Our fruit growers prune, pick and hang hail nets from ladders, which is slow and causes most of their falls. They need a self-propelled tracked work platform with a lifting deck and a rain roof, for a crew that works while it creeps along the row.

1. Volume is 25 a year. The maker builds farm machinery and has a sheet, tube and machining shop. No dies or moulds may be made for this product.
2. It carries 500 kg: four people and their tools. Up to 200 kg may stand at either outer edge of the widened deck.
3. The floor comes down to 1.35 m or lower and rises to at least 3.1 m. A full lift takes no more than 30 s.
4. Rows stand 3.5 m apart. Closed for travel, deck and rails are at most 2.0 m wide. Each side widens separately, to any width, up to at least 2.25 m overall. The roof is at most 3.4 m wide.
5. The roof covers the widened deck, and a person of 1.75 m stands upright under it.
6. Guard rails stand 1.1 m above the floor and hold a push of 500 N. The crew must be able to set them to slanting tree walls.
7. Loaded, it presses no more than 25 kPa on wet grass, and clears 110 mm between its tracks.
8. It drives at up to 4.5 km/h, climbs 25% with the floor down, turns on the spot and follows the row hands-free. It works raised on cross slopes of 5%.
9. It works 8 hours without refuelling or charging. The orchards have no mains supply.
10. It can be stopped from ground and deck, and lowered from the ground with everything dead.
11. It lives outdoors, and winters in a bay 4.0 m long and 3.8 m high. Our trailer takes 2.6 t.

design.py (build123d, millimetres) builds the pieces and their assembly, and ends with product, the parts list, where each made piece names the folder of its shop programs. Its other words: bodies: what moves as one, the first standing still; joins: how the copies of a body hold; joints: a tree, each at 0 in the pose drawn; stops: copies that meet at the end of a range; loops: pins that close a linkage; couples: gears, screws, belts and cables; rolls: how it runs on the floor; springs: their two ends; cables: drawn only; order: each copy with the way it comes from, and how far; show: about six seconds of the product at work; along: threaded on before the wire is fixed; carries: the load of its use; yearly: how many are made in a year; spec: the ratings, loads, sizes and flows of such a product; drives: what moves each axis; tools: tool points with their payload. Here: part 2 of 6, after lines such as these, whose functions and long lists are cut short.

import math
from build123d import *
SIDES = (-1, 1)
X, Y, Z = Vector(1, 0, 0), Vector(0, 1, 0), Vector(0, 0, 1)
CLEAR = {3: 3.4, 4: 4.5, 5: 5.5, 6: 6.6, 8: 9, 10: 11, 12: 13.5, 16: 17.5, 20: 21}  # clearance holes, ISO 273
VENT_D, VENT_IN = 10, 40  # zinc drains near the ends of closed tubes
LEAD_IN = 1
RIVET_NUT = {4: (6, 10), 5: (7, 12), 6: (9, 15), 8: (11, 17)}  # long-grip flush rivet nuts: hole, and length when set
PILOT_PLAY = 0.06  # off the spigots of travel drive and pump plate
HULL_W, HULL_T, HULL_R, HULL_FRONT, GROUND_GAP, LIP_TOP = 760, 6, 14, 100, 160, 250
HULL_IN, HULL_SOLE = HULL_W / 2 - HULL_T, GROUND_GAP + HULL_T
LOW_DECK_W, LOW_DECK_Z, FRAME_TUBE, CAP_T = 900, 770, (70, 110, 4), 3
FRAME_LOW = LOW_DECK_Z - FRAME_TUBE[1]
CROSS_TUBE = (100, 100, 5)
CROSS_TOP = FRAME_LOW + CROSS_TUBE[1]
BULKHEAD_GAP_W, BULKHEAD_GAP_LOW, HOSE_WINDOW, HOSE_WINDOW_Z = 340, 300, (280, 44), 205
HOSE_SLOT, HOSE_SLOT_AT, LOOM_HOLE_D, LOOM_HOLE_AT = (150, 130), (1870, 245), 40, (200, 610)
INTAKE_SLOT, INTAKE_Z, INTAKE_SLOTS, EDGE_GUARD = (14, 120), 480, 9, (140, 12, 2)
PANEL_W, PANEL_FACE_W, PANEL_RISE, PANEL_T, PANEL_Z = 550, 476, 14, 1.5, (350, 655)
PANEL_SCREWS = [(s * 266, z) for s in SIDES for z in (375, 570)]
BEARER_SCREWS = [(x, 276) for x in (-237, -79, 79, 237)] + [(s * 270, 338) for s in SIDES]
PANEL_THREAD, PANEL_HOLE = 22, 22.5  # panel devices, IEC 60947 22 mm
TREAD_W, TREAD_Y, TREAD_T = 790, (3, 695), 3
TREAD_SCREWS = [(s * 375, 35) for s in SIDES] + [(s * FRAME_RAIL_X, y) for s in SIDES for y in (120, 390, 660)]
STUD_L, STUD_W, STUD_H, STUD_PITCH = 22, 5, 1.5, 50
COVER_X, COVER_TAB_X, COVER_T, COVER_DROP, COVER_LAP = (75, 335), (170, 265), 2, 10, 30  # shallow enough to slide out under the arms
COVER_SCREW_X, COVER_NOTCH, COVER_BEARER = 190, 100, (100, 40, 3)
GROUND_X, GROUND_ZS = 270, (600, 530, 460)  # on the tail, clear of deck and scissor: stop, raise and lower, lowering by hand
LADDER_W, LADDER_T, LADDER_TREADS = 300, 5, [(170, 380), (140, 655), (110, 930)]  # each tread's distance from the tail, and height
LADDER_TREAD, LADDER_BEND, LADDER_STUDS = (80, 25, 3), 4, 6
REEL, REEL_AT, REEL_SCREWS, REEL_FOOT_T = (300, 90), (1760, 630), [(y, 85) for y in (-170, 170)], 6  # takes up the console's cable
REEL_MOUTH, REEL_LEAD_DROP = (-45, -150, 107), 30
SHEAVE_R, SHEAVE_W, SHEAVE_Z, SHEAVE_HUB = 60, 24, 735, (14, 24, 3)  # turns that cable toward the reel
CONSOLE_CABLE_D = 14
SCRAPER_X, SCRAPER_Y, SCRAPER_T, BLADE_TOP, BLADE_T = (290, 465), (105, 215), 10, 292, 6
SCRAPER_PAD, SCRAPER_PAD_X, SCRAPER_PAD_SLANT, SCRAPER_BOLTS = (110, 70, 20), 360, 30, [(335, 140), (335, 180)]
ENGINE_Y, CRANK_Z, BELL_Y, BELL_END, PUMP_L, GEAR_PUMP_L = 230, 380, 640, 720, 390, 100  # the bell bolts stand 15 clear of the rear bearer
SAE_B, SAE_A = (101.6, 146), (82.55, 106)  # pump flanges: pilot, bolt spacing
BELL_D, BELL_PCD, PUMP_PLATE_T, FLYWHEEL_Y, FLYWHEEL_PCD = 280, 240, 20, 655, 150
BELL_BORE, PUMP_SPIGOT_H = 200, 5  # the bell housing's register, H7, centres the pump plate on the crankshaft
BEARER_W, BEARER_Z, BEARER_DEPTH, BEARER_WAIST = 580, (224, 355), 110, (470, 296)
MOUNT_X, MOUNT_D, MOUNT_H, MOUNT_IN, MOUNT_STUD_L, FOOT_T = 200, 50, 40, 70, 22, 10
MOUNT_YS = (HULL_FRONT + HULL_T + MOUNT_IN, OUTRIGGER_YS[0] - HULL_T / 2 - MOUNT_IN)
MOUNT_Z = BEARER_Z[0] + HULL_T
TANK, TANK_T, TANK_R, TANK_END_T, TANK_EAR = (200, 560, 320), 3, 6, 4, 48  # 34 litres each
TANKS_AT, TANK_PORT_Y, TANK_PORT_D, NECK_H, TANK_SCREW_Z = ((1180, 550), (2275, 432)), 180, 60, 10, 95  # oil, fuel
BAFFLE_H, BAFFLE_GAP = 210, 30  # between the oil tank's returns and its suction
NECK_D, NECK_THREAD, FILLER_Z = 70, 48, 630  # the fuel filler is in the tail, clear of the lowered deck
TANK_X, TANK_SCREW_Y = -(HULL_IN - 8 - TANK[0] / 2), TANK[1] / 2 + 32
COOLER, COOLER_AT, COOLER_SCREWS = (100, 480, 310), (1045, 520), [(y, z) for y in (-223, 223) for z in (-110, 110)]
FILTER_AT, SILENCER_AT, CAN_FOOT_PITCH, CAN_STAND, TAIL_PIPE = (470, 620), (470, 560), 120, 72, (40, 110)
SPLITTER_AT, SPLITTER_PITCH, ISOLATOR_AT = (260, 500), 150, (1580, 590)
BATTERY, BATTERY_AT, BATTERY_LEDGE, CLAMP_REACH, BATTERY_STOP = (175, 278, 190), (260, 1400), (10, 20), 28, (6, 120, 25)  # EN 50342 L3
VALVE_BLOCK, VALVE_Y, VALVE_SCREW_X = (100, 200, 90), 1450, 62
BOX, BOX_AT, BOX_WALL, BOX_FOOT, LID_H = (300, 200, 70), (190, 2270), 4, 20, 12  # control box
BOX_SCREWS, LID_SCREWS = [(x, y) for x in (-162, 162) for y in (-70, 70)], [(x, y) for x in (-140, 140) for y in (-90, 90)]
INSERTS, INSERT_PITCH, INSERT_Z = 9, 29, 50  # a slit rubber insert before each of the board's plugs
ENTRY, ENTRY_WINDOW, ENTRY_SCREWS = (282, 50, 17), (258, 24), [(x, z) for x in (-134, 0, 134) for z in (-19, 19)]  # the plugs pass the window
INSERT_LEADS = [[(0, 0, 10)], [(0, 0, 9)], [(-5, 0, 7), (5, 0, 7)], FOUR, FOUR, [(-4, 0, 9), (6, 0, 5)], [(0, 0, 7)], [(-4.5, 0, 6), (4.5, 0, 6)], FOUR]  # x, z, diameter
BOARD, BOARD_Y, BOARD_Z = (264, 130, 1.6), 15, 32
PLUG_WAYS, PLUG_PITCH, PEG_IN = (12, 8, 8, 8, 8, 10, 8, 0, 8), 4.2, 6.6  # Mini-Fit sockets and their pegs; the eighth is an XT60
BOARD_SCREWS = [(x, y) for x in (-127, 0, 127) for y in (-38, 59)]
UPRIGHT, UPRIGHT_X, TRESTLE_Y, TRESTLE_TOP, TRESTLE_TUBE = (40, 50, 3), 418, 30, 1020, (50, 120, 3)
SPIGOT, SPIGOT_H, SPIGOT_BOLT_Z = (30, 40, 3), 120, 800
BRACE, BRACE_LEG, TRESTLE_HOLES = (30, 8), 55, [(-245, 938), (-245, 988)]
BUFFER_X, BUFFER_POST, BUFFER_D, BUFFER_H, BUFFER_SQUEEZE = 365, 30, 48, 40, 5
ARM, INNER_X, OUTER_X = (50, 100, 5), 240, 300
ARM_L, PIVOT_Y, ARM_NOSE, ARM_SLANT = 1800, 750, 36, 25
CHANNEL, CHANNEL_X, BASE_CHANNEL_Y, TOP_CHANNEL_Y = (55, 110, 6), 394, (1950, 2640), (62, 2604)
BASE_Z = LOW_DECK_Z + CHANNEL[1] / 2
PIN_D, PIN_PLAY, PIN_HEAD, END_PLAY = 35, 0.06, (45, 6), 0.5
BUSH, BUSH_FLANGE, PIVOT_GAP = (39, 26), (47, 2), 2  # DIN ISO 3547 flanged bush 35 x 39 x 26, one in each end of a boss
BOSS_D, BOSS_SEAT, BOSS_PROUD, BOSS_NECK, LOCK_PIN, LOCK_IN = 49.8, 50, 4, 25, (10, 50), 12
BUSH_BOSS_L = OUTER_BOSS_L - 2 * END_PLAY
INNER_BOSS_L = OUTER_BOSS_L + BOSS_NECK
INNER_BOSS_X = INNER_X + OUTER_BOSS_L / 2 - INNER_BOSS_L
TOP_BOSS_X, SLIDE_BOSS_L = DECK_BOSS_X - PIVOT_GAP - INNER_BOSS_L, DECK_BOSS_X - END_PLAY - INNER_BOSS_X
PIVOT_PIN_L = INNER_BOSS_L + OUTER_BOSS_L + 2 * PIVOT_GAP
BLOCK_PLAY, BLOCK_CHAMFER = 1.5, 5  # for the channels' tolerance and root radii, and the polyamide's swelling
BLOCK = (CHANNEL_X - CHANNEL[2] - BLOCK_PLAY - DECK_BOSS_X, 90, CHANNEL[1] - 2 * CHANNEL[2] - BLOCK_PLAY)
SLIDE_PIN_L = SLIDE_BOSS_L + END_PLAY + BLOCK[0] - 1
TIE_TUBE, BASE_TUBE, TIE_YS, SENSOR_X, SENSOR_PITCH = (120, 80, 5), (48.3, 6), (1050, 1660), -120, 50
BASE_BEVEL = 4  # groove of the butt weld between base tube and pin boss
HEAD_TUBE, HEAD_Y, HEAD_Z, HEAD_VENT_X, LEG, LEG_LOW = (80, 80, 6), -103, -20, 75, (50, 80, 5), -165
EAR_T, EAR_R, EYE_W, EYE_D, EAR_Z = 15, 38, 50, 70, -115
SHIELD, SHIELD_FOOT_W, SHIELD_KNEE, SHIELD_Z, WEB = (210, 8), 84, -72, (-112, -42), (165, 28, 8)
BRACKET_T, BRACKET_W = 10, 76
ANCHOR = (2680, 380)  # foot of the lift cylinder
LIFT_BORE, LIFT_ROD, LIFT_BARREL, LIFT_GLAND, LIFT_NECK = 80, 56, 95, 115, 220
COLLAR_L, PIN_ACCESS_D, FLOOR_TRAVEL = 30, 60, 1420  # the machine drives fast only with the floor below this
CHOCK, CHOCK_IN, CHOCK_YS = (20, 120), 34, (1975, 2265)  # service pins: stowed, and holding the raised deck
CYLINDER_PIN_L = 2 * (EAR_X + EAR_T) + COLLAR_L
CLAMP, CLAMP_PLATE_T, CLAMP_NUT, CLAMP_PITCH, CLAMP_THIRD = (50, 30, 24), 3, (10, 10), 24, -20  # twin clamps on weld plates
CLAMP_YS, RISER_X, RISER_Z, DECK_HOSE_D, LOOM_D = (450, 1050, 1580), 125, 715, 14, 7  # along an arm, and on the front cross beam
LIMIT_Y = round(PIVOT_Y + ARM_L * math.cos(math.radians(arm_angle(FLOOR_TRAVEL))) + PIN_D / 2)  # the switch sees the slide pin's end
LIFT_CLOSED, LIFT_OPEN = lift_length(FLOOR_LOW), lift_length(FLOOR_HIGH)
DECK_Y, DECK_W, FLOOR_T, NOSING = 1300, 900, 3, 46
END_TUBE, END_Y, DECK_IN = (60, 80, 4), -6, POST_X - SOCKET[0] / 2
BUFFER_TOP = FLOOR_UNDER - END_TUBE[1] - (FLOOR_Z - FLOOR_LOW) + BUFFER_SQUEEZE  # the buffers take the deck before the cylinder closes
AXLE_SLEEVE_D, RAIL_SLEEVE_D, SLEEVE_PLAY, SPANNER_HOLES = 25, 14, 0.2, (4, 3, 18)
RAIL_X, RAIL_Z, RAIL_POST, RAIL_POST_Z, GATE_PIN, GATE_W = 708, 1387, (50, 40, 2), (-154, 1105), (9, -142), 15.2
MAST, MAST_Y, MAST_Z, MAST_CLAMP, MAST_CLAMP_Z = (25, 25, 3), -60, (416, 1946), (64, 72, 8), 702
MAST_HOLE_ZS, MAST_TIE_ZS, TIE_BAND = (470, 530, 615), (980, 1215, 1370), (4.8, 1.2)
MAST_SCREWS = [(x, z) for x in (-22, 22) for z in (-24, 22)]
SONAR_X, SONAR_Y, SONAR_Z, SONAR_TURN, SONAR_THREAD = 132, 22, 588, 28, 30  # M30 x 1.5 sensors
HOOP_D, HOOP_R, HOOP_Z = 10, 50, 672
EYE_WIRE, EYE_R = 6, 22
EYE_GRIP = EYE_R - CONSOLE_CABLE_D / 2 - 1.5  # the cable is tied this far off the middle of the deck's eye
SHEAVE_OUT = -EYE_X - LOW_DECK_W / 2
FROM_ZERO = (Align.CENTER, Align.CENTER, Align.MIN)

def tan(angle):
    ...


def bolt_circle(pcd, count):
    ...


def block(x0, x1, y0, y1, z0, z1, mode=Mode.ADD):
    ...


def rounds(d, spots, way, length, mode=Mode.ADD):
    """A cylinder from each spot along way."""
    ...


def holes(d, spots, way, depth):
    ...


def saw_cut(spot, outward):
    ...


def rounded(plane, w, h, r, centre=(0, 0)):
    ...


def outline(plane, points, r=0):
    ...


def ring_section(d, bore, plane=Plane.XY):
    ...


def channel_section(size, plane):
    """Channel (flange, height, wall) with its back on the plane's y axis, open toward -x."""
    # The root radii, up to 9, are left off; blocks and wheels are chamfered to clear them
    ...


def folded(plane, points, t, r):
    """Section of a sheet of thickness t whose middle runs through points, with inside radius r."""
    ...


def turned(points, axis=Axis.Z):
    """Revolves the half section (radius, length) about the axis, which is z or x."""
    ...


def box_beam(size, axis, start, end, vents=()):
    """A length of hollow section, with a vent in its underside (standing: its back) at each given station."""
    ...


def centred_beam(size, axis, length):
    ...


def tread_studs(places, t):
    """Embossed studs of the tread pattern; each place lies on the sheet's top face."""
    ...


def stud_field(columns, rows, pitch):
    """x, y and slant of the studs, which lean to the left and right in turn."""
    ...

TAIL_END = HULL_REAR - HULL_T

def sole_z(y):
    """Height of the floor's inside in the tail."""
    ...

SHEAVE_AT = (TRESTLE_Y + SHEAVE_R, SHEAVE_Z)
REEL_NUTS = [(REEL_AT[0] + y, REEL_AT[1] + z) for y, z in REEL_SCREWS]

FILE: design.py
def make_tail_plate():
    low, hull, deck = sole_z(TAIL_END) - 16, HULL_W / 2, LOW_DECK_W / 2
    with BuildPart() as p:
        right = [(hull, low), (hull, FRAME_LOW - 70), (deck, FRAME_LOW), (deck, LOW_DECK_Z)]
        extrude(outline(Plane.XZ, right + [(-x, z) for x, z in reversed(right)]), amount=-HULL_T)
        holes(TANK_PORT_D, [(TANK_X, 0, FILLER_Z)], Y, HULL_T)
        holes(PANEL_HOLE, [(GROUND_X, 0, z) for z in GROUND_ZS], Y, HULL_T)
    return p.part


def make_ladder_side():
    """Origin on the ground under the tail plate's outer face."""
    (low_y, low_z), _, (top_y, top_z) = LADDER_TREADS
    reach = LADDER_TREAD[0] / 2 + LADDER_T
    with BuildPart() as p:
        with BuildSketch(Plane.YZ) as sketch:
            Polygon((0, low_z - reach), (low_y + reach, low_z - reach), (low_y + reach, low_z), (top_y + reach, top_z + LADDER_T), (top_y - reach, top_z + LADDER_T), (0, CROSS_TOP), align=None)
            fillet(sketch.vertices().filter_by_position(Axis.X, 1, math.inf), LADDER_T)
        extrude(amount=LADDER_T / 2, both=True)
    return p.part


TREAD_ROW = stud_field(LADDER_STUDS, 1, STUD_PITCH - 5)


def make_ladder_tread():
    """Origin in the middle of the top face."""
    width, drop, t = LADDER_TREAD
    edge = (width - t) / 2
    with BuildPart() as p:
        extrude(folded(Plane.YZ, [(-edge, -drop), (-edge, -t / 2), (edge, -t / 2), (edge, -drop)], t, LADDER_BEND), amount=LADDER_W / 2, both=True)
        tread_studs([Pos(x, y, 0) * Rot(0, 0, slant) for x, y, slant in TREAD_ROW], t)
    return p.part


def make_bulkhead():
    with BuildPart() as p:
        with BuildSketch(Plane.XZ) as sketch:
            with Locations((0, HULL_SOLE)):
                Rectangle(2 * HULL_IN, FRAME_LOW - HULL_SOLE, align=(Align.CENTER, Align.MIN))
            chamfer(sketch.vertices().group_by(Axis.Y)[0], 15)
            with Locations((0, FRAME_LOW)):
                RectangleRounded(BULKHEAD_GAP_W, 2 * (FRAME_LOW - BULKHEAD_GAP_LOW), 30, mode=Mode.SUBTRACT)
            with Locations((0, HOSE_WINDOW_Z)):
                SlotOverall(*HOSE_WINDOW, mode=Mode.SUBTRACT)
            with Locations(*BEARER_SCREWS):
                Circle(CLEAR[6] / 2, mode=Mode.SUBTRACT)
        extrude(amount=HULL_T / 2, both=True)
    return p.part


def make_nose_beam():
    half, width, height, wall = LOW_DECK_W / 2 - CAP_T, *FRAME_TUBE
    with BuildPart() as p:
        box_beam(FRAME_TUBE, "X", -half, half, [s * 300 for s in SIDES])
        holes(RIVET_NUT[6][0], [(x, y - width / 2, height / 2) for x, y in TREAD_SCREWS if y < width], -Z, wall)
        holes(RIVET_NUT[6][0], [(x, -width / 2, MAST_CLAMP_Z + z - FRAME_LOW - height / 2) for x, z in MAST_SCREWS], Y, wall)
        holes(RIVET_NUT[8][0], [(s * SONAR_X, SONAR_Y - width / 2, -height / 2) for s in SIDES], Z, wall)
    return p.part


def make_nose_cap():
    with BuildPart() as p:
        extrude(rounded(Plane.YZ, *FRAME_TUBE[:2], 2 * FRAME_TUBE[2]), amount=CAP_T / 2, both=True)
    return p.part


def make_frame_rail():
    with BuildPart() as p:
        box_beam(FRAME_TUBE, "Y", FRAME_TUBE[0], TAIL_END, [PIVOT_Y, TAIL_END - VENT_IN])
        holes(RIVET_NUT[6][0], [(0, y, FRAME_TUBE[1] / 2) for x, y in TREAD_SCREWS if x > 0 and y > FRAME_TUBE[0]], -Z, FRAME_TUBE[2])
        # For sheave and reel; on the right rail the hull's side covers them.
        holes(RIVET_NUT[8][0], [(-FRAME_TUBE[0] / 2, y, z - FRAME_LOW - FRAME_TUBE[1] / 2) for y, z in (SHEAVE_AT, *REEL_NUTS)], X, FRAME_TUBE[2])
    return p.part


CROSS_YS = (PIVOT_Y, TAIL_END - CROSS_TUBE[0] / 2)
COVER_Y, COVER_PITCH = sum(CROSS_YS) / 2, (CROSS_YS[1] - CROSS_YS[0]) / 2
COVER_HALF = (COVER_PITCH - CROSS_TUBE[0]) / 2
COVER_SCREW_IN = CROSS_TUBE[0] / 2 - COVER_LAP + 15


def make_cross_beam():
    with BuildPart() as p:
        centred_beam(CROSS_TUBE, "X", 2 * HULL_IN)
        holes(RIVET_NUT[6][0], [(s * COVER_SCREW_X, COVER_SCREW_IN, CROSS_TUBE[1] / 2) for s in SIDES], -Z, CROSS_TUBE[2])
    return p.part


def make_cover_bearer():
    """Stands out from the hull's side, where two covers meet; the lift cylinder swings between the pair."""
    with BuildPart() as p:
        box_beam(COVER_BEARER, "X", COVER_TAB_X[0], HULL_IN)
        holes(RIVET_NUT[6][0], [(COVER_SCREW_X, s * COVER_SCREW_IN, COVER_BEARER[1] / 2) for s in SIDES], -Z, COVER_BEARER[2])
    return p.part


def make_anchor_lug():
    """Origin on the lift cylinder's foot pin."""
    y, z = ANCHOR
    toe, back = y - 82, TAIL_END - y
    with BuildPart() as p:
        with BuildSketch(Plane.YZ):
            Polygon((toe - y, sole_z(toe) - z), (back - 12, sole_z(TAIL_END - 12) - z), (back, sole_z(TAIL_END) - z + 8), (back, FRAME_LOW - z), (10, FRAME_LOW - z), (10, 50), (-25, 42), (-48, 15), align=None)
            Circle(PIN_D / 2, mode=Mode.SUBTRACT)
        extrude(amount=EAR_T / 2, both=True)
    return p.part


def make_pivot_cheek():
    with BuildPart() as p:
        with BuildSketch(Plane.YZ):
            Circle(BRACKET_W / 2)
            Rectangle(BRACKET_W, BASE_Z - CROSS_TOP, align=(Align.CENTER, Align.MAX))
            Circle(BOSS_SEAT / 2, mode=Mode.SUBTRACT)
        extrude(amount=BRACKET_T / 2, both=True)
    return p.part


def make_base_channel():
    with BuildPart() as p:
        extrude(channel_section(CHANNEL, Plane.XZ), amount=BASE_CHANNEL_Y[0] - BASE_CHANNEL_Y[1])
        holes(12, [(0, LIMIT_Y - BASE_CHANNEL_Y[0], 0)], -X, CHANNEL[2])
        holes(CLEAR[CHOCK[0]], [(-CHOCK_IN, y - BASE_CHANNEL_Y[0], CHANNEL[1] / 2) for y in CHOCK_YS], -Z, CHANNEL[1])
    return p.part


def make_service_pin():
    """Dropped through the channel behind a slide block, it holds the raised deck for work in the hull."""
    r, length = CHOCK[0] / 2, CHOCK[1]
    with BuildPart() as p:
        turned([(0, -length), (r - 2, -length), (r, 2 - length), (r, 0), (r + 5, 0), (r + 5, 5), (0, 5)])
    return p.part


def make_edge_guard():
    """Keeps the sensor cables off the nose plate's top edge."""
    length, height, t = EDGE_GUARD
    with BuildPart() as p:
        block(-length / 2, length / 2, -t, HULL_T + t, t - height, t)
        block(-length / 2, length / 2, 0, HULL_T, t - height, 0, Mode.SUBTRACT)
    return p.part


def make_green_panel():
    face, flange = PANEL_FACE_W / 2, PANEL_FACE_W / 2 + PANEL_RISE
    right = [(face, -PANEL_RISE - PANEL_T / 2), (flange, -PANEL_T / 2), (PANEL_W / 2, -PANEL_T / 2)]
    with BuildPart() as p:
        extrude(folded(Plane.XY, [(-x, y) for x, y in reversed(right)] + right, PANEL_T, 2), amount=PANEL_Z[1] - PANEL_Z[0], dir=Z)
        holes(CLEAR[6], [(x, 0, z - PANEL_Z[0]) for x, z in PANEL_SCREWS], -Y, PANEL_T)
    return p.part


TREAD_MID = (TREAD_Y[0] + TREAD_Y[1]) / 2
TREAD_NOTCH = TRESTLE_Y + UPRIGHT[1] / 2 + 5 - TREAD_MID
TREAD_HOLES = [(x, y - TREAD_MID) for x, y in TREAD_SCREWS]
TREAD_STUDS = [stud for stud in stud_field(15, 13, STUD_PITCH) if all(math.dist(stud[:2], hole) > 32 for hole in TREAD_HOLES)]


def make_tread_plate():
    half = TREAD_Y[1] - TREAD_MID
    right = [(TREAD_W / 2, -half), (TREAD_W / 2, TREAD_NOTCH), (LOW_DECK_W / 2 - 12, TREAD_NOTCH), (LOW_DECK_W / 2 - 12, half)]
    with BuildPart() as p:
        extrude(outline(Plane.XY, right + [(-x, y) for x, y in reversed(right)]), amount=TREAD_T)
        holes(CLEAR[6], [(x, y, 0) for x, y in TREAD_HOLES], Z, TREAD_T)
        tread_studs([Pos(x, y, TREAD_T) * Rot(0, 0, slant) for x, y, slant in TREAD_STUDS], TREAD_T)
    return p.part


def make_bay_cover():
    """Origin on the hull's middle plane. Hoses rise through the open corners, so it comes off without touching them."""
    (inner, outer), (tab_in, tab_out), t = COVER_X, COVER_TAB_X, COVER_T
    with BuildPart() as p:
        section = [(inner + t / 2, -COVER_DROP), (inner + t / 2, t / 2), (outer - t / 2, t / 2), (outer - t / 2, -COVER_DROP)]
        extrude(folded(Plane.XZ, section, t, 2), amount=COVER_HALF - 5, both=True)
        extrude(rounded(Plane.XY, tab_out - tab_in, 2 * (COVER_HALF + COVER_LAP), 6, ((tab_in + tab_out) / 2, 0)), amount=t)
        holes(CLEAR[6], [(COVER_SCREW_X, s * (COVER_PITCH / 2 - COVER_SCREW_IN), 0) for s in SIDES], Z, t)
        for s in SIDES:
            block(inner, tab_in, s * (COVER_HALF - COVER_NOTCH), s * COVER_HALF, -COVER_DROP, t, Mode.SUBTRACT)
    return p.part


def grommet(hole, t):
    """Lines a cable hole in a sheet of thickness t, whose face is z = 0."""
    r = hole / 2
    with BuildPart() as p:
        turned([(r - 5, -3), (r - 1, -3), (r + 1, 0), (r, 0), (r, t), (r + 3, t), (r + 3, t + 3), (r - 5, t + 3)])
    return p.part


def make_hull_grommet():
    return grommet(LOOM_HOLE_D, HULL_T)


def make_scraper_arm():
    with BuildPart() as p:
        extrude(rounded(Plane.XY, SCRAPER_X[1] - SCRAPER_X[0], SCRAPER_Y[1] - SCRAPER_Y[0], 5, (sum(SCRAPER_X) / 2, 0)), amount=SCRAPER_T / 2, both=True)
        holes(CLEAR[12], [(x, y - sum(SCRAPER_Y) / 2, -SCRAPER_T / 2) for x, y in SCRAPER_BOLTS], Z, SCRAPER_T)
    return p.part


def make_scraper_blade():
    with BuildPart() as p:
        height, inner, outer = BLADE_TOP - GROUND_GAP, HULL_W / 2 + 10, SCRAPER_X[1] - 3
        extrude(outline(Plane.XZ, [(inner, 0), (outer, 0), (outer, height), (outer - 12, height), (inner, 25)]), amount=BLADE_T / 2, both=True)
    return p.part


def make_scraper_pad():
    """Skid under the hull's corner, which is also the nut of the scraper's bolts."""
    length, width, t = SCRAPER_PAD
    top, sole = length / 2, length / 2 - t * tan(SCRAPER_PAD_SLANT)
    with BuildPart() as p:
        extrude(outline(Plane.XZ, [(-sole, -t), (sole, -t), (top, 0), (-top, 0)]), amount=width / 2, both=True)
        holes(12, [(x - SCRAPER_PAD_X, y - sum(SCRAPER_Y) / 2, 0) for x, y in SCRAPER_BOLTS], -Z, t)
    return p.part


def make_stop_hoop():
    """Three quarters of a ring round the low deck's corner."""
    with BuildPart() as p:
        with BuildSketch(Plane.XZ):
            with Locations((HOOP_R, 0)):
                Circle(HOOP_D / 2)
        revolve(axis=Axis.Z, revolution_arc=270)
    return p.part


def make_cable_eye():
    """An open ring; the cable is laid in through its gap."""
    with BuildPart() as p:
        with BuildSketch(Plane.XZ):
            with Locations((EYE_R + EYE_WIRE / 2, 0)):
                Circle(EYE_WIRE / 2)
        revolve(axis=Axis.Z, revolution_arc=310)
    return p.part


def make_cable_grip():
    """Crossed ties round the cable and the eye's wire, which take the reel's pull; origin in the middle of the eye."""
    width, t = TIE_BAND
    with BuildPart() as p:
        rounds(CONSOLE_CABLE_D + 2 * t, [(0, -EYE_GRIP, -width)], Z, 2 * width)
        rounds(EYE_WIRE + 3 * t, [(-width / 2, -EYE_R - EYE_WIRE / 2, 0)], X, width)
        holes(CONSOLE_CABLE_D, [(0, -EYE_GRIP, -width)], Z, 2 * width)
        Torus(EYE_R + EYE_WIRE / 2, EYE_WIRE / 2, mode=Mode.SUBTRACT)
    return p.part


def make_cable_reel():
    """Closed spring reel; origin on the frame rail's outer face."""
    (d, width), (ahead, level) = REEL, REEL_SCREWS[0]
    with BuildPart() as p:
        rounds(d, [(0, 0, 0)], -X, width)
        fillet(p.edges().sort_by(Axis.X)[0], 15)
        extrude(rounded(Plane.YZ, 30 - 2 * ahead, 30, 8, (0, level)), amount=-REEL_FOOT_T)
        rounds(36, [REEL_MOUTH], Y, d / 3)
        rounds(24, [(0, 0, -REEL_LEAD_DROP)], X, 20)
        holes(CONSOLE_CABLE_D + 4, [REEL_MOUTH], Y, d / 3)
        holes(CLEAR[8], [(0, y, z) for y, z in REEL_SCREWS], -X, REEL_FOOT_T)
    return p.part


def make_cable_sheave():
    """Origin in its middle, axis z."""
    with BuildPart() as p:
        Cylinder(SHEAVE_R + 5, SHEAVE_W)
        Torus(SHEAVE_R + 1, CONSOLE_CABLE_D / 2 + 1, mode=Mode.SUBTRACT)
        Cylinder(SHEAVE_HUB[0] / 2 + 0.05, SHEAVE_W, mode=Mode.SUBTRACT)
    return p.part


def make_sheave_hub():
    """The inner ring of the sheave's bearing; its longer collar stands on the frame rail."""
    (d, collar, t), bore, half = SHEAVE_HUB, CLEAR[8] / 2, SHEAVE_W / 2 + END_PLAY
    low, top = -SHEAVE_OUT, SHEAVE_W / 2 + t
    with BuildPart() as p:
        turned([(bore, low), (collar / 2, low), (collar / 2, -half), (d / 2, -half), (d / 2, half), (collar / 2, half), (collar / 2, top), (bore, top)])
    return p.part


# ---------------------------------------------------------------- power unit


def make_engine_bearer():
    low, top = BEARER_Z
    with BuildPart() as p:
        section = [(HULL_T / 2, top), (HULL_T / 2, low + HULL_T / 2), (BEARER_DEPTH, low + HULL_T / 2)]
        extrude(folded(Plane.YZ, section, HULL_T, HULL_R), amount=BEARER_W / 2, both=True)
        extrude(rounded(Plane.XZ, BEARER_WAIST[0], 2 * (top - BEARER_WAIST[1]), 15, (0, top)), amount=-HULL_T, mode=Mode.SUBTRACT)
        holes(6, [(x, 0, z) for x, z in BEARER_SCREWS], Y, HULL_T)
        holes(CLEAR[10], [(s * MOUNT_X, MOUNT_IN, low) for s in SIDES], Z, HULL_T)
    return p.part


def make_engine_mount():
    with BuildPart() as p:
        turned([(0, -MOUNT_STUD_L), (5, -MOUNT_STUD_L), (5, 0), (MOUNT_D / 2, 0), (MOUNT_D / 2, 4), (MOUNT_D / 2 - 4, MOUNT_H / 2), (MOUNT_D / 2, MOUNT_H - 4), (MOUNT_D / 2, MOUNT_H), (5, MOUNT_H), (5, MOUNT_H - 18), (0, MOUNT_H - 18)])
    return p.part


BELL_FACE = BELL_END - PUMP_PLATE_T
BELL_TAPS = [(x, BELL_FACE, z) for x, z in bolt_circle(BELL_PCD, 8)]
FLYWHEEL_TAPS = [(x, FLYWHEEL_Y, z) for x, z in bolt_circle(FLYWHEEL_PCD, 4)]


def make_engine():
    """Three-cylinder diesel; origin on the crankshaft's axis, level with the low deck's front edge."""
    foot = MOUNT_Z + MOUNT_H - CRANK_Z
    with BuildPart() as p:
        extrude(outline(Plane.XZ.offset(-ENGINE_Y), [(-115, -80), (115, -80), (115, 60), (85, 110), (85, 220), (-85, 220), (-85, 110), (-115, 60)], 12), amount=ENGINE_Y - BELL_Y)
        extrude(rounded(Plane.XY.offset(-80), 200, 350, 30, (0, 430)), amount=-85, taper=6)  # sump
        extrude(rounded(Plane.XY.offset(220), 190, 360, 12, (0, 440)), amount=85)  # head
        extrude(rounded(Plane.XY.offset(305), 120, 330, 25, (0, 440)), amount=52, taper=8)  # rocker cover
        rounds(40, [(0, 330, 357)], Z, 14)
        rounds(120, [(0, ENGINE_Y, 0)], -Y, 34)  # crank pulley
        rounds(95, [(0, ENGINE_Y, 165)], -Y, 34)  # water pump
        rounds(110, [(-150, ENGINE_Y, 150)], Y, 130)  # alternator
        rounds(60, [(-150, ENGINE_Y, 150)], -Y, 34)
        block(-110, -80, ENGINE_Y + 10, ENGINE_Y + 50, 120, 180)
        rounds(78, [(148, BELL_Y, 10)], -Y, 180)  # starter
        rounds(44, [(148, BELL_Y, 66)], -Y, 110)
        block(-150, -80, 400, 560, 30, 140)  # injection pump
        rounds(70, [(115, 320, 10)], X, 70)  # oil filter
        for s in SIDES:
            rounds(50, [(s * 112, 300, 262)], Y, 280)  # inlet and exhaust manifolds
            block(s * 100, s * 135, ENGINE_Y, ENGINE_Y + 40, foot, -40)
            block(s * 100, s * (MOUNT_X + 25), MOUNT_YS[0] - 25, ENGINE_Y + 40, foot, foot + FOOT_T)
            block(s * 60, s * (MOUNT_X + 25), MOUNT_YS[1] - 20, MOUNT_YS[1] + 20, foot, foot + FOOT_T)
        rounds(BELL_D, [(0, BELL_Y, 0)], Y, BELL_FACE - BELL_Y)
        holes(BELL_BORE, [(0, FLYWHEEL_Y, 0)], Y, BELL_FACE - FLYWHEEL_Y)
        chamfer(p.faces().filter_by(Plane.XZ).sort_by(Axis.Y)[-1].inner_wires().edges(), LEAD_IN)
        holes(8, BELL_TAPS, -Y, 20)
        holes(8, FLYWHEEL_TAPS, -Y, 16)
        holes(CLEAR[10], [(s * MOUNT_X, y, foot) for s in SIDES for y in MOUNT_YS], Z, FOOT_T)
    return p.part


def make_coupling():
    """Flexible coupling on the flywheel, with the pump's spline."""
    with BuildPart() as p:
        rounds(190, [(0, FLYWHEEL_Y, 0)], Y, 14)
        rounds(70, [(0, FLYWHEEL_Y, 0)], Y, 42)
        holes(22.2, [(0, FLYWHEEL_Y + 15, 0)], Y, 30)
        holes(CLEAR[8], FLYWHEEL_TAPS, Y, 14)
    return p.part


def make_pump_plate():
    """Closes the bell housing, with a spigot in its register; its bore and tapped holes are those of flange SAE J744 B."""
    with BuildPart() as p:
        with BuildSketch(Plane.XZ):
            Circle(BELL_D / 2)
            with Locations(*bolt_circle(BELL_PCD, 8)):
                Circle(CLEAR[8] / 2, mode=Mode.SUBTRACT)
        extrude(amount=PUMP_PLATE_T)
        rounds(BELL_BORE - PILOT_PLAY, [(0, -PUMP_PLATE_T, 0)], -Y, PUMP_SPIGOT_H)
        chamfer(p.faces().sort_by(Axis.Y)[0].edges(), LEAD_IN)
        holes(SAE_B[0], [(0, 0, 0)], -Y, PUMP_PLATE_T + PUMP_SPIGOT_H)
        chamfer(p.faces().sort_by(Axis.Y)[-1].inner_wires().sort_by(SortBy.LENGTH)[-1].edges(), LEAD_IN)
        holes(12, [(s * SAE_B[1] / 2, 0, 0) for s in SIDES], -Y, PUMP_PLATE_T + PUMP_SPIGOT_H)
    return p.part


def make_travel_pump():
    """Two swash-plate pumps in line, each with its two control coils."""
    with BuildPart() as p:
        with BuildSketch(Plane.XZ):
            SlotOverall(SAE_B[1] + 30, 40)
            Circle(65)
        extrude(amount=-15)
        rounds(SAE_B[0] - 0.05, [(0, 0, 0)], -Y, 9)
        rounds(22.2, [(0, 0, 0)], -Y, 46)
        extrude(rounded(Plane.XZ.offset(-15), 116, 140, 22), amount=15 - PUMP_L)
        for y in (130, 300):
            block(-40, 40, y - 35, y + 35, 70, 110)
            rounds(36, [(-80, y, 92)], X, 160)
        block(-68, 68, PUMP_L - 22, PUMP_L, -20, 20)
        holes(CLEAR[12], [(s * SAE_B[1] / 2, 0, 0) for s in SIDES], Y, 15)
        holes(SAE_A[0], [(0, PUMP_L, 0)], -Y, 8)
        holes(10, [(s * SAE_A[1] / 2, PUMP_L, 0) for s in SIDES], -Y, 22)
    return p.part


def make_gear_pump():
    with BuildPart() as p:
        with BuildSketch(Plane.XZ):
            SlotOverall(SAE_A[1] + 24, 30)
            Circle(48)
        extrude(amount=-12)
        rounds(SAE_A[0] - 0.05, [(0, 0, 0)], -Y, 6)
        extrude(rounded(Plane.XZ.offset(-12), 80, 100, 18), amount=12 - GEAR_PUMP_L)
        holes(CLEAR[10], [(s * SAE_A[1] / 2, 0, 0) for s in SIDES], Y, 12)
    return p.part


def make_tank_half():
    """One wall with the top; turned over, the other wall with the bottom."""
    w, length, h = TANK
    with BuildPart() as p:
        section = [(-w / 2 + TANK_T / 2, -h / 2 + TANK_T), (-w / 2 + TANK_T / 2, h / 2 - TANK_T / 2), (w / 2 - 1, h / 2 - TANK_T / 2)]
        extrude(folded(Plane.XZ, section, TANK_T, TANK_R), amount=length / 2, both=True)
        holes(TANK_PORT_D, [(0, s * TANK_PORT_Y, h / 2) for s in SIDES], -Z, TANK_T)
    return p.part


def make_tank_baffle():
    """The oil flows over it, and through its cut corners."""
    with BuildPart() as p:
        with BuildSketch(Plane.XZ) as sketch:
            with Locations((0, TANK_T - TANK[2] / 2)):
                Rectangle(TANK[0] - 2 * TANK_T, BAFFLE_H, align=(Align.CENTER, Align.MIN))
            chamfer(sketch.vertices().group_by(Axis.Y)[0], BAFFLE_GAP)
        extrude(amount=TANK_T / 2, both=True)
    return p.part


def make_tank_end():
    """Closes the tank; its ear is screwed to the hull."""
    t, wall = TANK_END_T, -HULL_IN - TANK_X
    with BuildPart() as p:
        extrude(folded(Plane.XY, [(TANK[0] / 2 + 4, t / 2), (wall + t / 2, t / 2), (wall + t / 2, TANK_EAR)], t, t), amount=TANK[2] / 2 + 4, both=True)
        holes(RIVET_NUT[8][0], [(wall, TANK_SCREW_Y - TANK[1] / 2, s * TANK_SCREW_Z) for s in SIDES], X, t)
    return p.part


def make_tank_neck():
    """Weld flange with an M48 x 2 thread for filter, filler and strainer."""
    bore, spigot, rim = NECK_THREAD / 2, TANK_PORT_D / 2 - 0.2, NECK_D / 2
    with BuildPart() as p:
        turned([(bore, -TANK_T), (spigot, -TANK_T), (spigot, 0), (rim, 0), (rim, NECK_H - 1), (rim - 1, NECK_H), (bore, NECK_H)])
    return p.part


def tank_fitting(head_d, head_h, body_l):
    with BuildPart() as p:
        rounds(head_d, [(0, 0, 0)], Z, head_h)
        chamfer(p.edges().sort_by(Axis.Z)[-1], 4)
        rounds(NECK_THREAD, [(0, 0, 0)], -Z, 13)
        rounds(42, [(0, 0, 0)], -Z, body_l)
    return p.part


def make_return_filter():
    return tank_fitting(76, 34, 170)


def make_filler_elbow():
    return tank_fitting(60, 34, 20)


def make_filler_cap():
    """Angled filler neck with its cap; y is up."""
    way = (Y + Z).normalized()
    with BuildPart() as p:
        add(tank_fitting(62, 26, 50))
        rounds(50, [(0, 0, 20)], way, 58)
        rounds(70, [Vector(0, 0, 20) + way * 58], way, 24)
    return p.part


def make_strainer():
    return tank_fitting(60, 34, 90)


def make_oil_filler():
    return tank_fitting(70, 34, 120)


def make_drain_manifold():
    return tank_fitting(66, 34, 20)


def make_tank_plug():
    return tank_fitting(56, 12, 14)


def make_cooler():
    """Radiator and oil cooler side by side; origin on the hull's wall. The fan draws air through the hull and blows it out through them."""
    depth, length, height = COOLER
    with BuildPart() as p:
        block(0, -depth, -length / 2, length / 2, -height / 2, height / 2)
        block(0, -6, -length / 2 + 35, length / 2 - 35, -height / 2 + 15, height / 2 - 15, Mode.SUBTRACT)
        rounds(280, [(-depth, 0, 0)], -X, 40)
        holes(264, [(-depth - 40, 0, 0)], X, 30)
        rounds(100, [(-depth, 0, 0)], -X, 62)
        with Locations(*[Rot(360 / 7 * k, 0, 0) * Pos(-depth - 24, 0, 86) * Rot(0, 0, 25) for k in range(7)]):
            Box(3, 56, 84)
        rounds(44, [(-depth / 2, -length / 2 + 30, height / 2)], Z, 8)
        holes(8, [(0, y, z) for y, z in COOLER_SCREWS], -X, 18)
    return p.part


def wall_can(d, length):
    """A can along y on a foot; origin on the hull's wall, +x inward."""
    with BuildPart() as p:
        rounds(d, [(CAN_STAND, -length / 2, 0)], Y, length)
        fillet(p.edges().filter_by(GeomType.CIRCLE), 12)
        block(0, CAN_STAND - d / 2 + 10, -CAN_FOOT_PITCH / 2 - 15, CAN_FOOT_PITCH / 2 + 15, -15, 15)
        holes(8, [(0, s * CAN_FOOT_PITCH / 2, 0) for s in SIDES], X, 14)
    return p.part


def make_air_filter():
    with BuildPart() as p:
        add(wall_can(110, 250))
        rounds(120, [(CAN_STAND, 80, 0)], Y, 12)
        rounds(42, [(CAN_STAND, -90, 0)], -Z, 85)
    return p.part


def make_silencer():
    with BuildPart() as p:
        add(wall_can(116, 300))
        rounds(TAIL_PIPE[0], [(CAN_STAND, TAIL_PIPE[1], 0)], -X, CAN_STAND + 45)
        holes(TAIL_PIPE[0] - 4, [(-45, TAIL_PIPE[1], 0)], X, 55)
    return p.part


def make_battery():
    (w, length, h), (ledge, ledge_h) = BATTERY, BATTERY_LEDGE
    with BuildPart() as p:
        extrude(rounded(Plane.XY, w, length - 2 * ledge, 6), amount=h - 20)
        block(-w / 2 + 6, w / 2 - 6, -length / 2, length / 2, 0, ledge_h)
        block(-w / 2 + 50, w / 2 - 4, -length / 2 + 14, length / 2 - 14, h - 20, h)
        rounds(18, [(-w / 2 + 25, s * 100, h - 20) for s in SIDES], Z, 20)
    return p.part


def make_battery_clamp():
    """Origin at the foot of the battery's ledge."""
    t, height = 3, BATTERY_LEDGE[1]
    with BuildPart() as p:
        extrude(folded(Plane.YZ, [(-BATTERY_LEDGE[0], height + t / 2), (8, height + t / 2), (8, t / 2), (CLAMP_REACH + 14, t / 2)], t, 3), amount=50, both=True)
        holes(CLEAR[5], [(s * 35, CLAMP_REACH, 0) for s in SIDES], Z, t)
    return p.part


def make_battery_stop():
    with BuildPart() as p:
        Box(*BATTERY_STOP, align=FROM_ZERO)
    return p.part

def make_valve_block():
    """Manifold with the relief valve and the lift, brake and deck supply valves."""
    w, length, h = VALVE_BLOCK
    with BuildPart() as p:
        block(-w / 2, w / 2, -length / 2, length / 2, 0, h)
        block(-VALVE_SCREW_X - 12, VALVE_SCREW_X + 12, -length / 2, length / 2, 0, 10)
        for y in (-65, 0, 65):
            block(-30, 30, y - 22, y + 22, h, h + 46)
            rounds(40, [(-48, y, h + 24)], X, 96)
        holes(CLEAR[6], [(s * VALVE_SCREW_X, y, 0) for s in SIDES for y in (-80, 80)], Z, 10)
    return p.part


INSERT_XS = [(k - (INSERTS - 1) / 2) * INSERT_PITCH for k in range(INSERTS)]
ENTRY_TAPS = [(x, -BOX[1] / 2, INSERT_Z + z) for x, z in ENTRY_SCREWS]


def make_control_box():
    w, d, h = BOX
    with BuildPart() as p:
        extrude(rounded(Plane.XY.offset(BOX_FOOT), w, d, 8), amount=h)
        extrude(rounded(Plane.XY.offset(BOX_FOOT + BOX_WALL), w - 2 * BOX_WALL, d - 2 * BOX_WALL, 4), amount=h, mode=Mode.SUBTRACT)
        rounds(14, [(x, y, BOX_FOOT + BOX_WALL) for x, y in LID_SCREWS], Z, h - BOX_WALL)
        rounds(8, [(x, y + BOARD_Y, BOX_FOOT) for x, y in BOARD_SCREWS], Z, BOARD_Z - BOX_FOOT)
        for x, y in BOX_SCREWS:
            block(x - math.copysign(30, x), x + math.copysign(10, x), y - 12, y + 12, 0, 6)
            block(x - math.copysign(30, x), x - math.copysign(14, x), y - 12, y + 12, 0, BOX_FOOT)
        holes(CLEAR[6], [(x, y, 0) for x, y in BOX_SCREWS], Z, 6)
        holes(5, [(x, y, BOX_FOOT + h) for x, y in LID_SCREWS], -Z, 16)
        holes(3, [(x, y + BOARD_Y, BOARD_Z) for x, y in BOARD_SCREWS], -Z, 8)
        extrude(rounded(Plane.XZ.offset(d / 2), *ENTRY_WINDOW, 4, (0, INSERT_Z)), amount=-BOX_WALL, mode=Mode.SUBTRACT)
        holes(4, ENTRY_TAPS, Y, BOX_WALL)
    return p.part


def make_box_lid():
    with BuildPart() as p:
        extrude(rounded(Plane.XY, *BOX[:2], 8), amount=LID_H)
        fillet(p.edges().group_by(Axis.Z)[-1], 3)
        extrude(rounded(Plane.XY, BOX[0] - 40, BOX[1] - 40, 4), amount=LID_H - BOX_WALL, mode=Mode.SUBTRACT)
        holes(CLEAR[5], [(x, y, 0) for x, y in LID_SCREWS], Z, LID_H)
    return p.part


def make_cable_entry():
    """Split frame, which is closed round the leads with their plugs on; origin on the box's front face."""
    w, h, t = ENTRY
    with BuildPart() as p:
        extrude(rounded(Plane.XZ, w, h, 5), amount=t)
        for x, leads in zip(INSERT_XS, INSERT_LEADS):
            for dx, dz, d in leads:
                holes(d, [(x + dx, 0, dz)], -Y, t)
        holes(CLEAR[4], [(x, 0, z) for x, z in ENTRY_SCREWS], -Y, t)
    return p.part


def make_control_board():
    with BuildPart() as p:
        extrude(rounded(Plane.XY, *BOARD[:2], 3), amount=BOARD[2])
        holes(3.2, [(x, y, 0) for x, y in BOARD_SCREWS], Z, BOARD[2])
        pegs = {x + s * PLUG_PITCH * (ways - 2) / 4 for x, ways in zip(INSERT_XS, PLUG_WAYS) if ways for s in SIDES}
        holes(3, [(x, PEG_IN - BOARD[1] / 2, 0) for x in sorted(pegs)], Z, BOARD[2])
    return p.part


SPLITTER_PORTS = [(y, z) for y in (-48, -16, 16, 48) for z in (-16, 16)]


def make_distributor():
    """Eight M12 sockets; origin on the hull's wall."""
    with BuildPart() as p:
        extrude(rounded(Plane.YZ, SPLITTER_PITCH + 24, 62, 8), amount=22)
        rounds(14, [(22, y, z) for y, z in SPLITTER_PORTS], X, 28)
        holes(8, [(0, s * SPLITTER_PITCH / 2, 0) for s in SIDES], X, 14)
    return p.part


def panel_barrel(length):
    rounds(PANEL_THREAD, [(0, 0, 0)], -Z, 16)
    rounds(18, [(0, 0, 0)], -Z, length)


def make_key_switch():
    with BuildPart() as p:
        extrude(rounded(Plane.XY, 58, 58, 4), amount=5)
        rounds(28, [(0, 0, 5)], Z, 9)
        block(-3, 3, -12, 12, 14, 26)
        rounds(7, [(-17, 19, 5)], Z, 3)
        panel_barrel(40)
    return p.part


def make_warning_lamp():
    with BuildPart() as p:
        rounds(28, [(0, 0, 0)], Z, 10)
        fillet(p.edges().sort_by(Axis.Z)[-1], 7)
        panel_barrel(36)
    return p.part


def make_hour_meter():
    with BuildPart() as p:
        rounds(46, [(0, 0, 0)], Z, 8)
        holes(36, [(0, 0, 8)], -Z, 2)
        panel_barrel(36)
    return p.part


def make_isolator():
    with BuildPart() as p:
        rounds(40, [(0, 0, 0)], Z, 10)
        block(-6, 6, -26, 26, 10, 30)
        panel_barrel(50)
    return p.part


def make_ground_switch():
    with BuildPart() as p:
        rounds(30, [(0, 0, 0)], Z, 10)
        block(-15, 15, -4, 4, 10, 26)
        panel_barrel(40)
    return p.part


def make_lowering_handle():
    """Its pull cable opens the lift cylinder's holding valve."""
    with BuildPart() as p:
        rounds(28, [(0, 0, 0)], Z, 6)
        rounds(8, [(0, 0, 0)], Z, 36)
        rounds(16, [(-35, 0, 36)], X, 70)
        panel_barrel(40)
    return p.part


def make_supply_fuse():
    """Covered holder of a bolted fuse link."""
    with BuildPart() as p:
        extrude(rounded(Plane.XY, SENSOR_PITCH + 14, 30, 5), amount=5)
        extrude(rounded(Plane.XY, 38, 30, 4), amount=28)
        holes(CLEAR[5], [(s * SENSOR_PITCH / 2, 0, 0) for s in SIDES], Z, 5)
    return p.part


def make_panel_nut():
    with BuildPart() as p:
        with BuildSketch():
            RegularPolygon(13.5, 6, major_radius=False)
            Circle(PANEL_THREAD / 2, mode=Mode.SUBTRACT)
        extrude(amount=6)
    return p.part


def make_limit_switch():
    """Inductive switch, M12 x 1, which nothing touches; origin on its sensing face."""
    with BuildPart() as p:
        rounds(12, [(0, 0, 0)], Z, 50)
        with BuildSketch(Plane.XY.offset(CHANNEL[2] - 0.5)):
            RegularPolygon(8.5, 6, major_radius=False)
        extrude(amount=4)
    return p.part


# ---------------------------------------------------------------- trestle

UPRIGHT_H = TRESTLE_TOP - CAP_T - LOW_DECK_Z
TRESTLE_HALF, TRESTLE_Z = UPRIGHT_X - UPRIGHT[0] / 2, TRESTLE_TOP - TRESTLE_TUBE[1] / 2


def make_trestle_spigot():
    with BuildPart() as p:
        box_beam(SPIGOT, "Z", 0, SPIGOT_H)
        holes(CLEAR[10], [(0, -SPIGOT[1] / 2, SPIGOT_BOLT_Z - LOW_DECK_Z)], Y, SPIGOT[2])
    return p.part


def make_trestle_upright():
    with BuildPart() as p:
        box_beam(UPRIGHT, "Z", 0, UPRIGHT_H, [UPRIGHT_H - VENT_IN / 2])
        holes(CLEAR[10], [(0, -UPRIGHT[1] / 2, SPIGOT_BOLT_Z - LOW_DECK_Z)], Y, UPRIGHT[2])
    return p.part


def make_tube_cap():
    """Closes a 50 x 40 tube."""
    with BuildPart() as p:
        extrude(rounded(Plane.XY, *RAIL_POST[:2], 6), amount=CAP_T)
    return p.part


def make_trestle_beam():
    with BuildPart() as p:
        box_beam(TRESTLE_TUBE, "X", -TRESTLE_HALF, TRESTLE_HALF, [s * (TRESTLE_HALF - 25) for s in SIDES])
        holes(CLEAR[6], [(x, -TRESTLE_TUBE[0] / 2, z - TRESTLE_Z) for x, z in TRESTLE_HOLES], Y, TRESTLE_TUBE[2])
    return p.part


def make_trestle_brace():
    """Flat bar with both ends at 45 degrees; origin on the middle of its long face."""
    half, (width, t) = BRACE_LEG / math.sqrt(2), BRACE
    with BuildPart() as p:
        extrude(outline(Plane.XZ, [(-half, 0), (half, 0), (half - t, t), (t - half, t)]), amount=width / 2, both=True)
    return p.part


BUFFER_POST_H = BUFFER_TOP - BUFFER_H - TRESTLE_TOP


def make_buffer_post():
    with BuildPart() as p:
        Box(BUFFER_POST, BUFFER_POST, BUFFER_POST_H, align=FROM_ZERO)
        holes(10, [(0, 0, BUFFER_POST_H)], -Z, 22)
    return p.part


def make_buffer():
    with BuildPart() as p:
        rounds(BUFFER_D, [(0, 0, 0)], Z, BUFFER_H)
        fillet(p.edges().sort_by(Axis.Z)[-1], 4)
        rounds(10, [(0, 0, 0)], -Z, 18)
    return p.part


# ---------------------------------------------------------------- scissor lift; an arm runs along y from its front pivot

ARM_HOLES = (0, ARM_L / 2, ARM_L)
LEG_BACK = HEAD_Y + LEG[1] / 2


def make_scissor_arm():
    """As it lies when it rises to the rear; its slanted ends clear hull and deck."""
    with BuildPart() as p:
        box_beam(ARM, "Y", -ARM[1], ARM_L + ARM[1])
        saw_cut((0, -ARM_NOSE, 0), (0, -1, -tan(ARM_SLANT)))
        saw_cut((0, ARM_L + ARM_NOSE, 0), (0, 1, tan(ARM_SLANT)))
        holes(BOSS_SEAT, [(-ARM[0] / 2, y, 0) for y in ARM_HOLES], X, ARM[0])
    return p.part


def make_top_arm():
    with BuildPart() as p:
        box_beam(ARM, "Y", LEG_BACK, ARM_L + ARM[1])
        saw_cut((0, ARM_L + ARM_NOSE, 0), (0, 1, -tan(ARM_SLANT)))
        holes(BOSS_SEAT, [(-ARM[0] / 2, y, 0) for y in ARM_HOLES], X, ARM[0])
    return p.part


def boss(bore, length, locked):
    c, r = LEAD_IN, BOSS_D / 2
    with BuildPart() as p:
        turned([(bore / 2 + c, 0), (r - c, 0), (r, c), (r, length - c), (r - c, length), (bore / 2 + c, length), (bore / 2, length - c), (bore / 2, c)])
        if locked:
            holes(LOCK_PIN[0], [(-r, 0, LOCK_IN)], X, BOSS_D)
    return p.part


def make_bush_boss():
    return boss(BUSH[0], BUSH_BOSS_L, False)


def make_deck_boss():
    """As the bush boss, but galvanised with the deck before it is painted."""
    return boss(BUSH[0], BUSH_BOSS_L, False)


def make_pin_boss():
    return boss(PIN_D, INNER_BOSS_L, True)


def make_slide_boss():
    return boss(PIN_D, SLIDE_BOSS_L, True)


def make_pin_collar():
    return boss(PIN_D, COLLAR_L, True)


def make_bush():
    """Origin under the flange, which stops on the boss and takes the thrust."""
    (d, length), (flange, t), bore = BUSH, BUSH_FLANGE, PIN_D / 2
    with BuildPart() as p:
        turned([(bore, t - length), (d / 2 - 0.5, t - length), (d / 2, t - length + 1), (d / 2, 0), (flange / 2, 0), (flange / 2, t), (bore + LEAD_IN, t), (bore, t - LEAD_IN)])
    return p.part


def pin(length, headed, lock_at):
    """A pin from its tip at z = 0, with the cross hole of its spring pin; two holes in line with it let the driver clock it."""
    r, c, (head_d, head_h) = (PIN_D - PIN_PLAY) / 2, 2 * LEAD_IN, PIN_HEAD
    end = [(r, length), (head_d / 2, length), (head_d / 2, length + head_h - 1), (head_d / 2 - 1, length + head_h), (0, length + head_h)] if headed else [(r, length - c), (r - c, length), (0, length)]
    with BuildPart() as p:
        turned([(0, 0), (r - c, 0), (r, c), *end])
        holes(LOCK_PIN[0], [(-r, 0, lock_at)], X, PIN_D)
        holes(SPANNER_HOLES[0], [(s * SPANNER_HOLES[2] / 2, 0, length + head_h if headed else 0) for s in SIDES], -Z if headed else Z, SPANNER_HOLES[1])
    return p.part


def make_pivot_pin():
    return pin(PIVOT_PIN_L, True, LOCK_IN)


def make_slide_pin():
    return pin(SLIDE_PIN_L, False, LOCK_IN)


def make_cylinder_pin():
    return pin(CYLINDER_PIN_L, True, LOCK_IN)


def make_spring_pin():
    with BuildPart() as p:
        extrude(ring_section(LOCK_PIN[0], LOCK_PIN[0] - 4), amount=LOCK_PIN[1] / 2, both=True)
    return p.part


def make_slide_block():
    width, length, height = BLOCK
    with BuildPart() as p:
        with BuildSketch() as sketch:
            Rectangle(height, length)
            chamfer(sketch.vertices(), 5)
            Circle(PIN_D / 2 + 0.1, mode=Mode.SUBTRACT)
        extrude(amount=width)
        chamfer(p.faces().sort_by(Axis.Z)[-1].outer_wire().edges(), BLOCK_CHAMFER)
    return p.part


def make_tie_beam():
    with BuildPart() as p:
        centred_beam(TIE_TUBE, "X", 2 * INNER_X - ARM[0])
        holes(5, [(SENSOR_X + s * SENSOR_PITCH / 2, -TIE_TUBE[0] / 2, 0) for s in SIDES], Y, TIE_TUBE[2])
    return p.part


def make_base_tube():
    with BuildPart() as p:
        extrude(ring_section(BASE_TUBE[0], BASE_TUBE[0] - 2 * BASE_TUBE[1], Plane.YZ), amount=INNER_BOSS_X, both=True)
        chamfer([end.outer_wire().edge() for end in p.faces().filter_by(Plane.YZ)], BASE_BEVEL)
    return p.part


HEAD_HALF, HEAD_UNDER, HEAD_FRONT = OUTER_X - ARM[0] / 2, HEAD_Z - HEAD_TUBE[1] / 2, HEAD_Y - HEAD_TUBE[0] / 2


def make_head_beam():
    with BuildPart() as p:
        box_beam(HEAD_TUBE, "X", -HEAD_HALF, HEAD_HALF, [s * HEAD_VENT_X for s in SIDES])
        holes(CLEAR[6], [(s * HEAD_VENT_X, -HEAD_TUBE[0] / 2, 8) for s in SIDES], Y, HEAD_TUBE[2])
    return p.part


def make_head_leg():
    """Hangs from the top arm's end; its top falls from the arm's height to the head beam's."""
    high, low = ARM[1] / 2, HEAD_Z + HEAD_TUBE[1] / 2
    with BuildPart() as p:
        box_beam(LEG, "Z", LEG_LOW, high)
        saw_cut((0, 0, (high + low) / 2), (0, low - high, LEG[1]))
    return p.part


def make_leg_cap():
    with BuildPart() as p:
        extrude(rounded(Plane.XY, LEG[0] - 6, LEG[1] - 6, 8), amount=-LEG[2])
        holes(VENT_D, [(0, 0, 0)], -Z, LEG[2])
    return p.part


def make_rod_ear():
    top, half = HEAD_UNDER - EAR_Z, HEAD_TUBE[0] / 2
    with BuildPart() as p:
        with BuildSketch(Plane.YZ):
            Circle(EAR_R)
            Polygon((-half, top), (-half, 8), (-EAR_R, 0), (EAR_R, 0), (half, 8), (half, top), align=None)
            Circle(PIN_D / 2, mode=Mode.SUBTRACT)
        extrude(amount=EAR_T / 2, both=True)
    return p.part


def make_ear_shield():
    right = [(SHIELD_FOOT_W / 2, SHIELD_Z[0]), (SHIELD[0] / 2, SHIELD_KNEE), (SHIELD[0] / 2, SHIELD_Z[1])]
    with BuildPart() as p:
        extrude(outline(Plane.XZ, right + [(-x, z) for x, z in reversed(right)], 4), amount=SHIELD[1])
    return p.part


def make_head_web():
    """Gusset between leg and head beam; origin in their corner."""
    length, depth, t = WEB
    with BuildPart() as p:
        extrude(outline(Plane.XZ, [(0, 0), (-length, 0), (-length, -5), (-40, -depth), (0, -depth)]), amount=t / 2, both=True)
    return p.part


def cylinder_eye():
    rounds(EYE_D, [(-EYE_W / 2, 0, 0)], X, EYE_W)


LIFT_DEAD, LIFT_PISTON = 90, 70


def make_lift_barrel():
    """Along z from the foot pin, with the holding valve on its port."""
    end = LIFT_CLOSED - LIFT_NECK
    with BuildPart() as p:
        turned([(0, 25), (24, 25), (24, 58), (LIFT_BARREL / 2, 72), (LIFT_BARREL / 2, end - 70), (LIFT_GLAND / 2, end - 70), (LIFT_GLAND / 2, end - 4), (LIFT_GLAND / 2 - 4, end), (LIFT_ROD / 2 + 0.05, end),
                (LIFT_ROD / 2 + 0.05, LIFT_DEAD + LIFT_PISTON + LIFT_OPEN - LIFT_CLOSED), (LIFT_BORE / 2, LIFT_DEAD + LIFT_PISTON + LIFT_OPEN - LIFT_CLOSED), (LIFT_BORE / 2, LIFT_DEAD), (0, LIFT_DEAD)])
        cylinder_eye()
        block(-24, 24, 40, 92, 110, 200)
        holes(PIN_D, [(-EYE_W / 2, 0, 0)], X, EYE_W)
    return p.part


def make_lift_rod():
    """Origin on the rod's eye."""
    foot = LIFT_DEAD - LIFT_CLOSED
    with BuildPart() as p:
        turned([(0, -25), (22, -25), (22, -55), (LIFT_ROD / 2, -62), (LIFT_ROD / 2, foot + LIFT_PISTON), (LIFT_BORE / 2 - 0.05, foot + LIFT_PISTON), (LIFT_BORE / 2 - 0.05, foot), (0, foot)])
        cylinder_eye()
        holes(PIN_D, [(-EYE_W / 2, 0, 0)], X, EYE_W)
    return p.part


def make_inclination_sensor():
    with BuildPart() as p:
        extrude(rounded(Plane.XY, SENSOR_PITCH + 14, 36, 5), amount=5)
        extrude(rounded(Plane.XY, 34, 36, 4), amount=24)
        holes(CLEAR[5], [(s * SENSOR_PITCH / 2, 0, 0) for s in SIDES], Z, 5)
    return p.part


def make_clamp_plate():
    """Weld plate with its nut; the lines run along y."""
    with BuildPart() as p:
        Box(*CLAMP[:2], CLAMP_PLATE_T, align=FROM_ZERO)
        rounds(CLAMP_NUT[0], [(0, 0, 0)], Z, CLAMP_NUT[1])
        holes(6, [(0, 0, 0)], Z, CLAMP_NUT[1])
    return p.part


CLAMP_AXIS, CLAMP_TOP = CLAMP_PLATE_T + CLAMP[2] / 2, CLAMP_PLATE_T + CLAMP[2]


def twin_clamp(lines):
    """For lines of these (x, diameter); both halves are drawn as one"""
    w, length, h = CLAMP
    with BuildPart() as p:
        extrude(rounded(Plane.XY.offset(CLAMP_PLATE_T), w, length, 3), amount=h)
        for x, d in lines:
            holes(d, [(x, -length / 2, CLAMP_AXIS)], Y, length)
        holes(CLAMP_NUT[0] + 0.4, [(0, 0, 0)], Z, CLAMP_NUT[1] + 0.5)
        holes(CLEAR[6], [(0, 0, 0)], Z, CLAMP_TOP)
    return p.part


def make_hose_clamp():
    return twin_clamp([(s * CLAMP_PITCH / 2, DECK_HOSE_D) for s in SIDES])


def make_loom_clamp():
    return twin_clamp([(s * CLAMP_PITCH / 2, LOOM_D) for s in SIDES] + [(CLAMP_THIRD, 5)])


# ---------------------------------------------------------------- centre deck

DECK_HALF = DECK_Y - END_Y  # to the end beams' outer faces


def make_top_channel():
    """Origin on the scissor's top pivot."""
    with BuildPart() as p:
        extrude(channel_section(CHANNEL, Plane.XZ.offset(PIVOT_Y - TOP_CHANNEL_Y[0])), amount=TOP_CHANNEL_Y[0] - TOP_CHANNEL_Y[1])
        holes(BOSS_SEAT, [(0, 0, 0)], -X, CHANNEL[2])
    return p.part
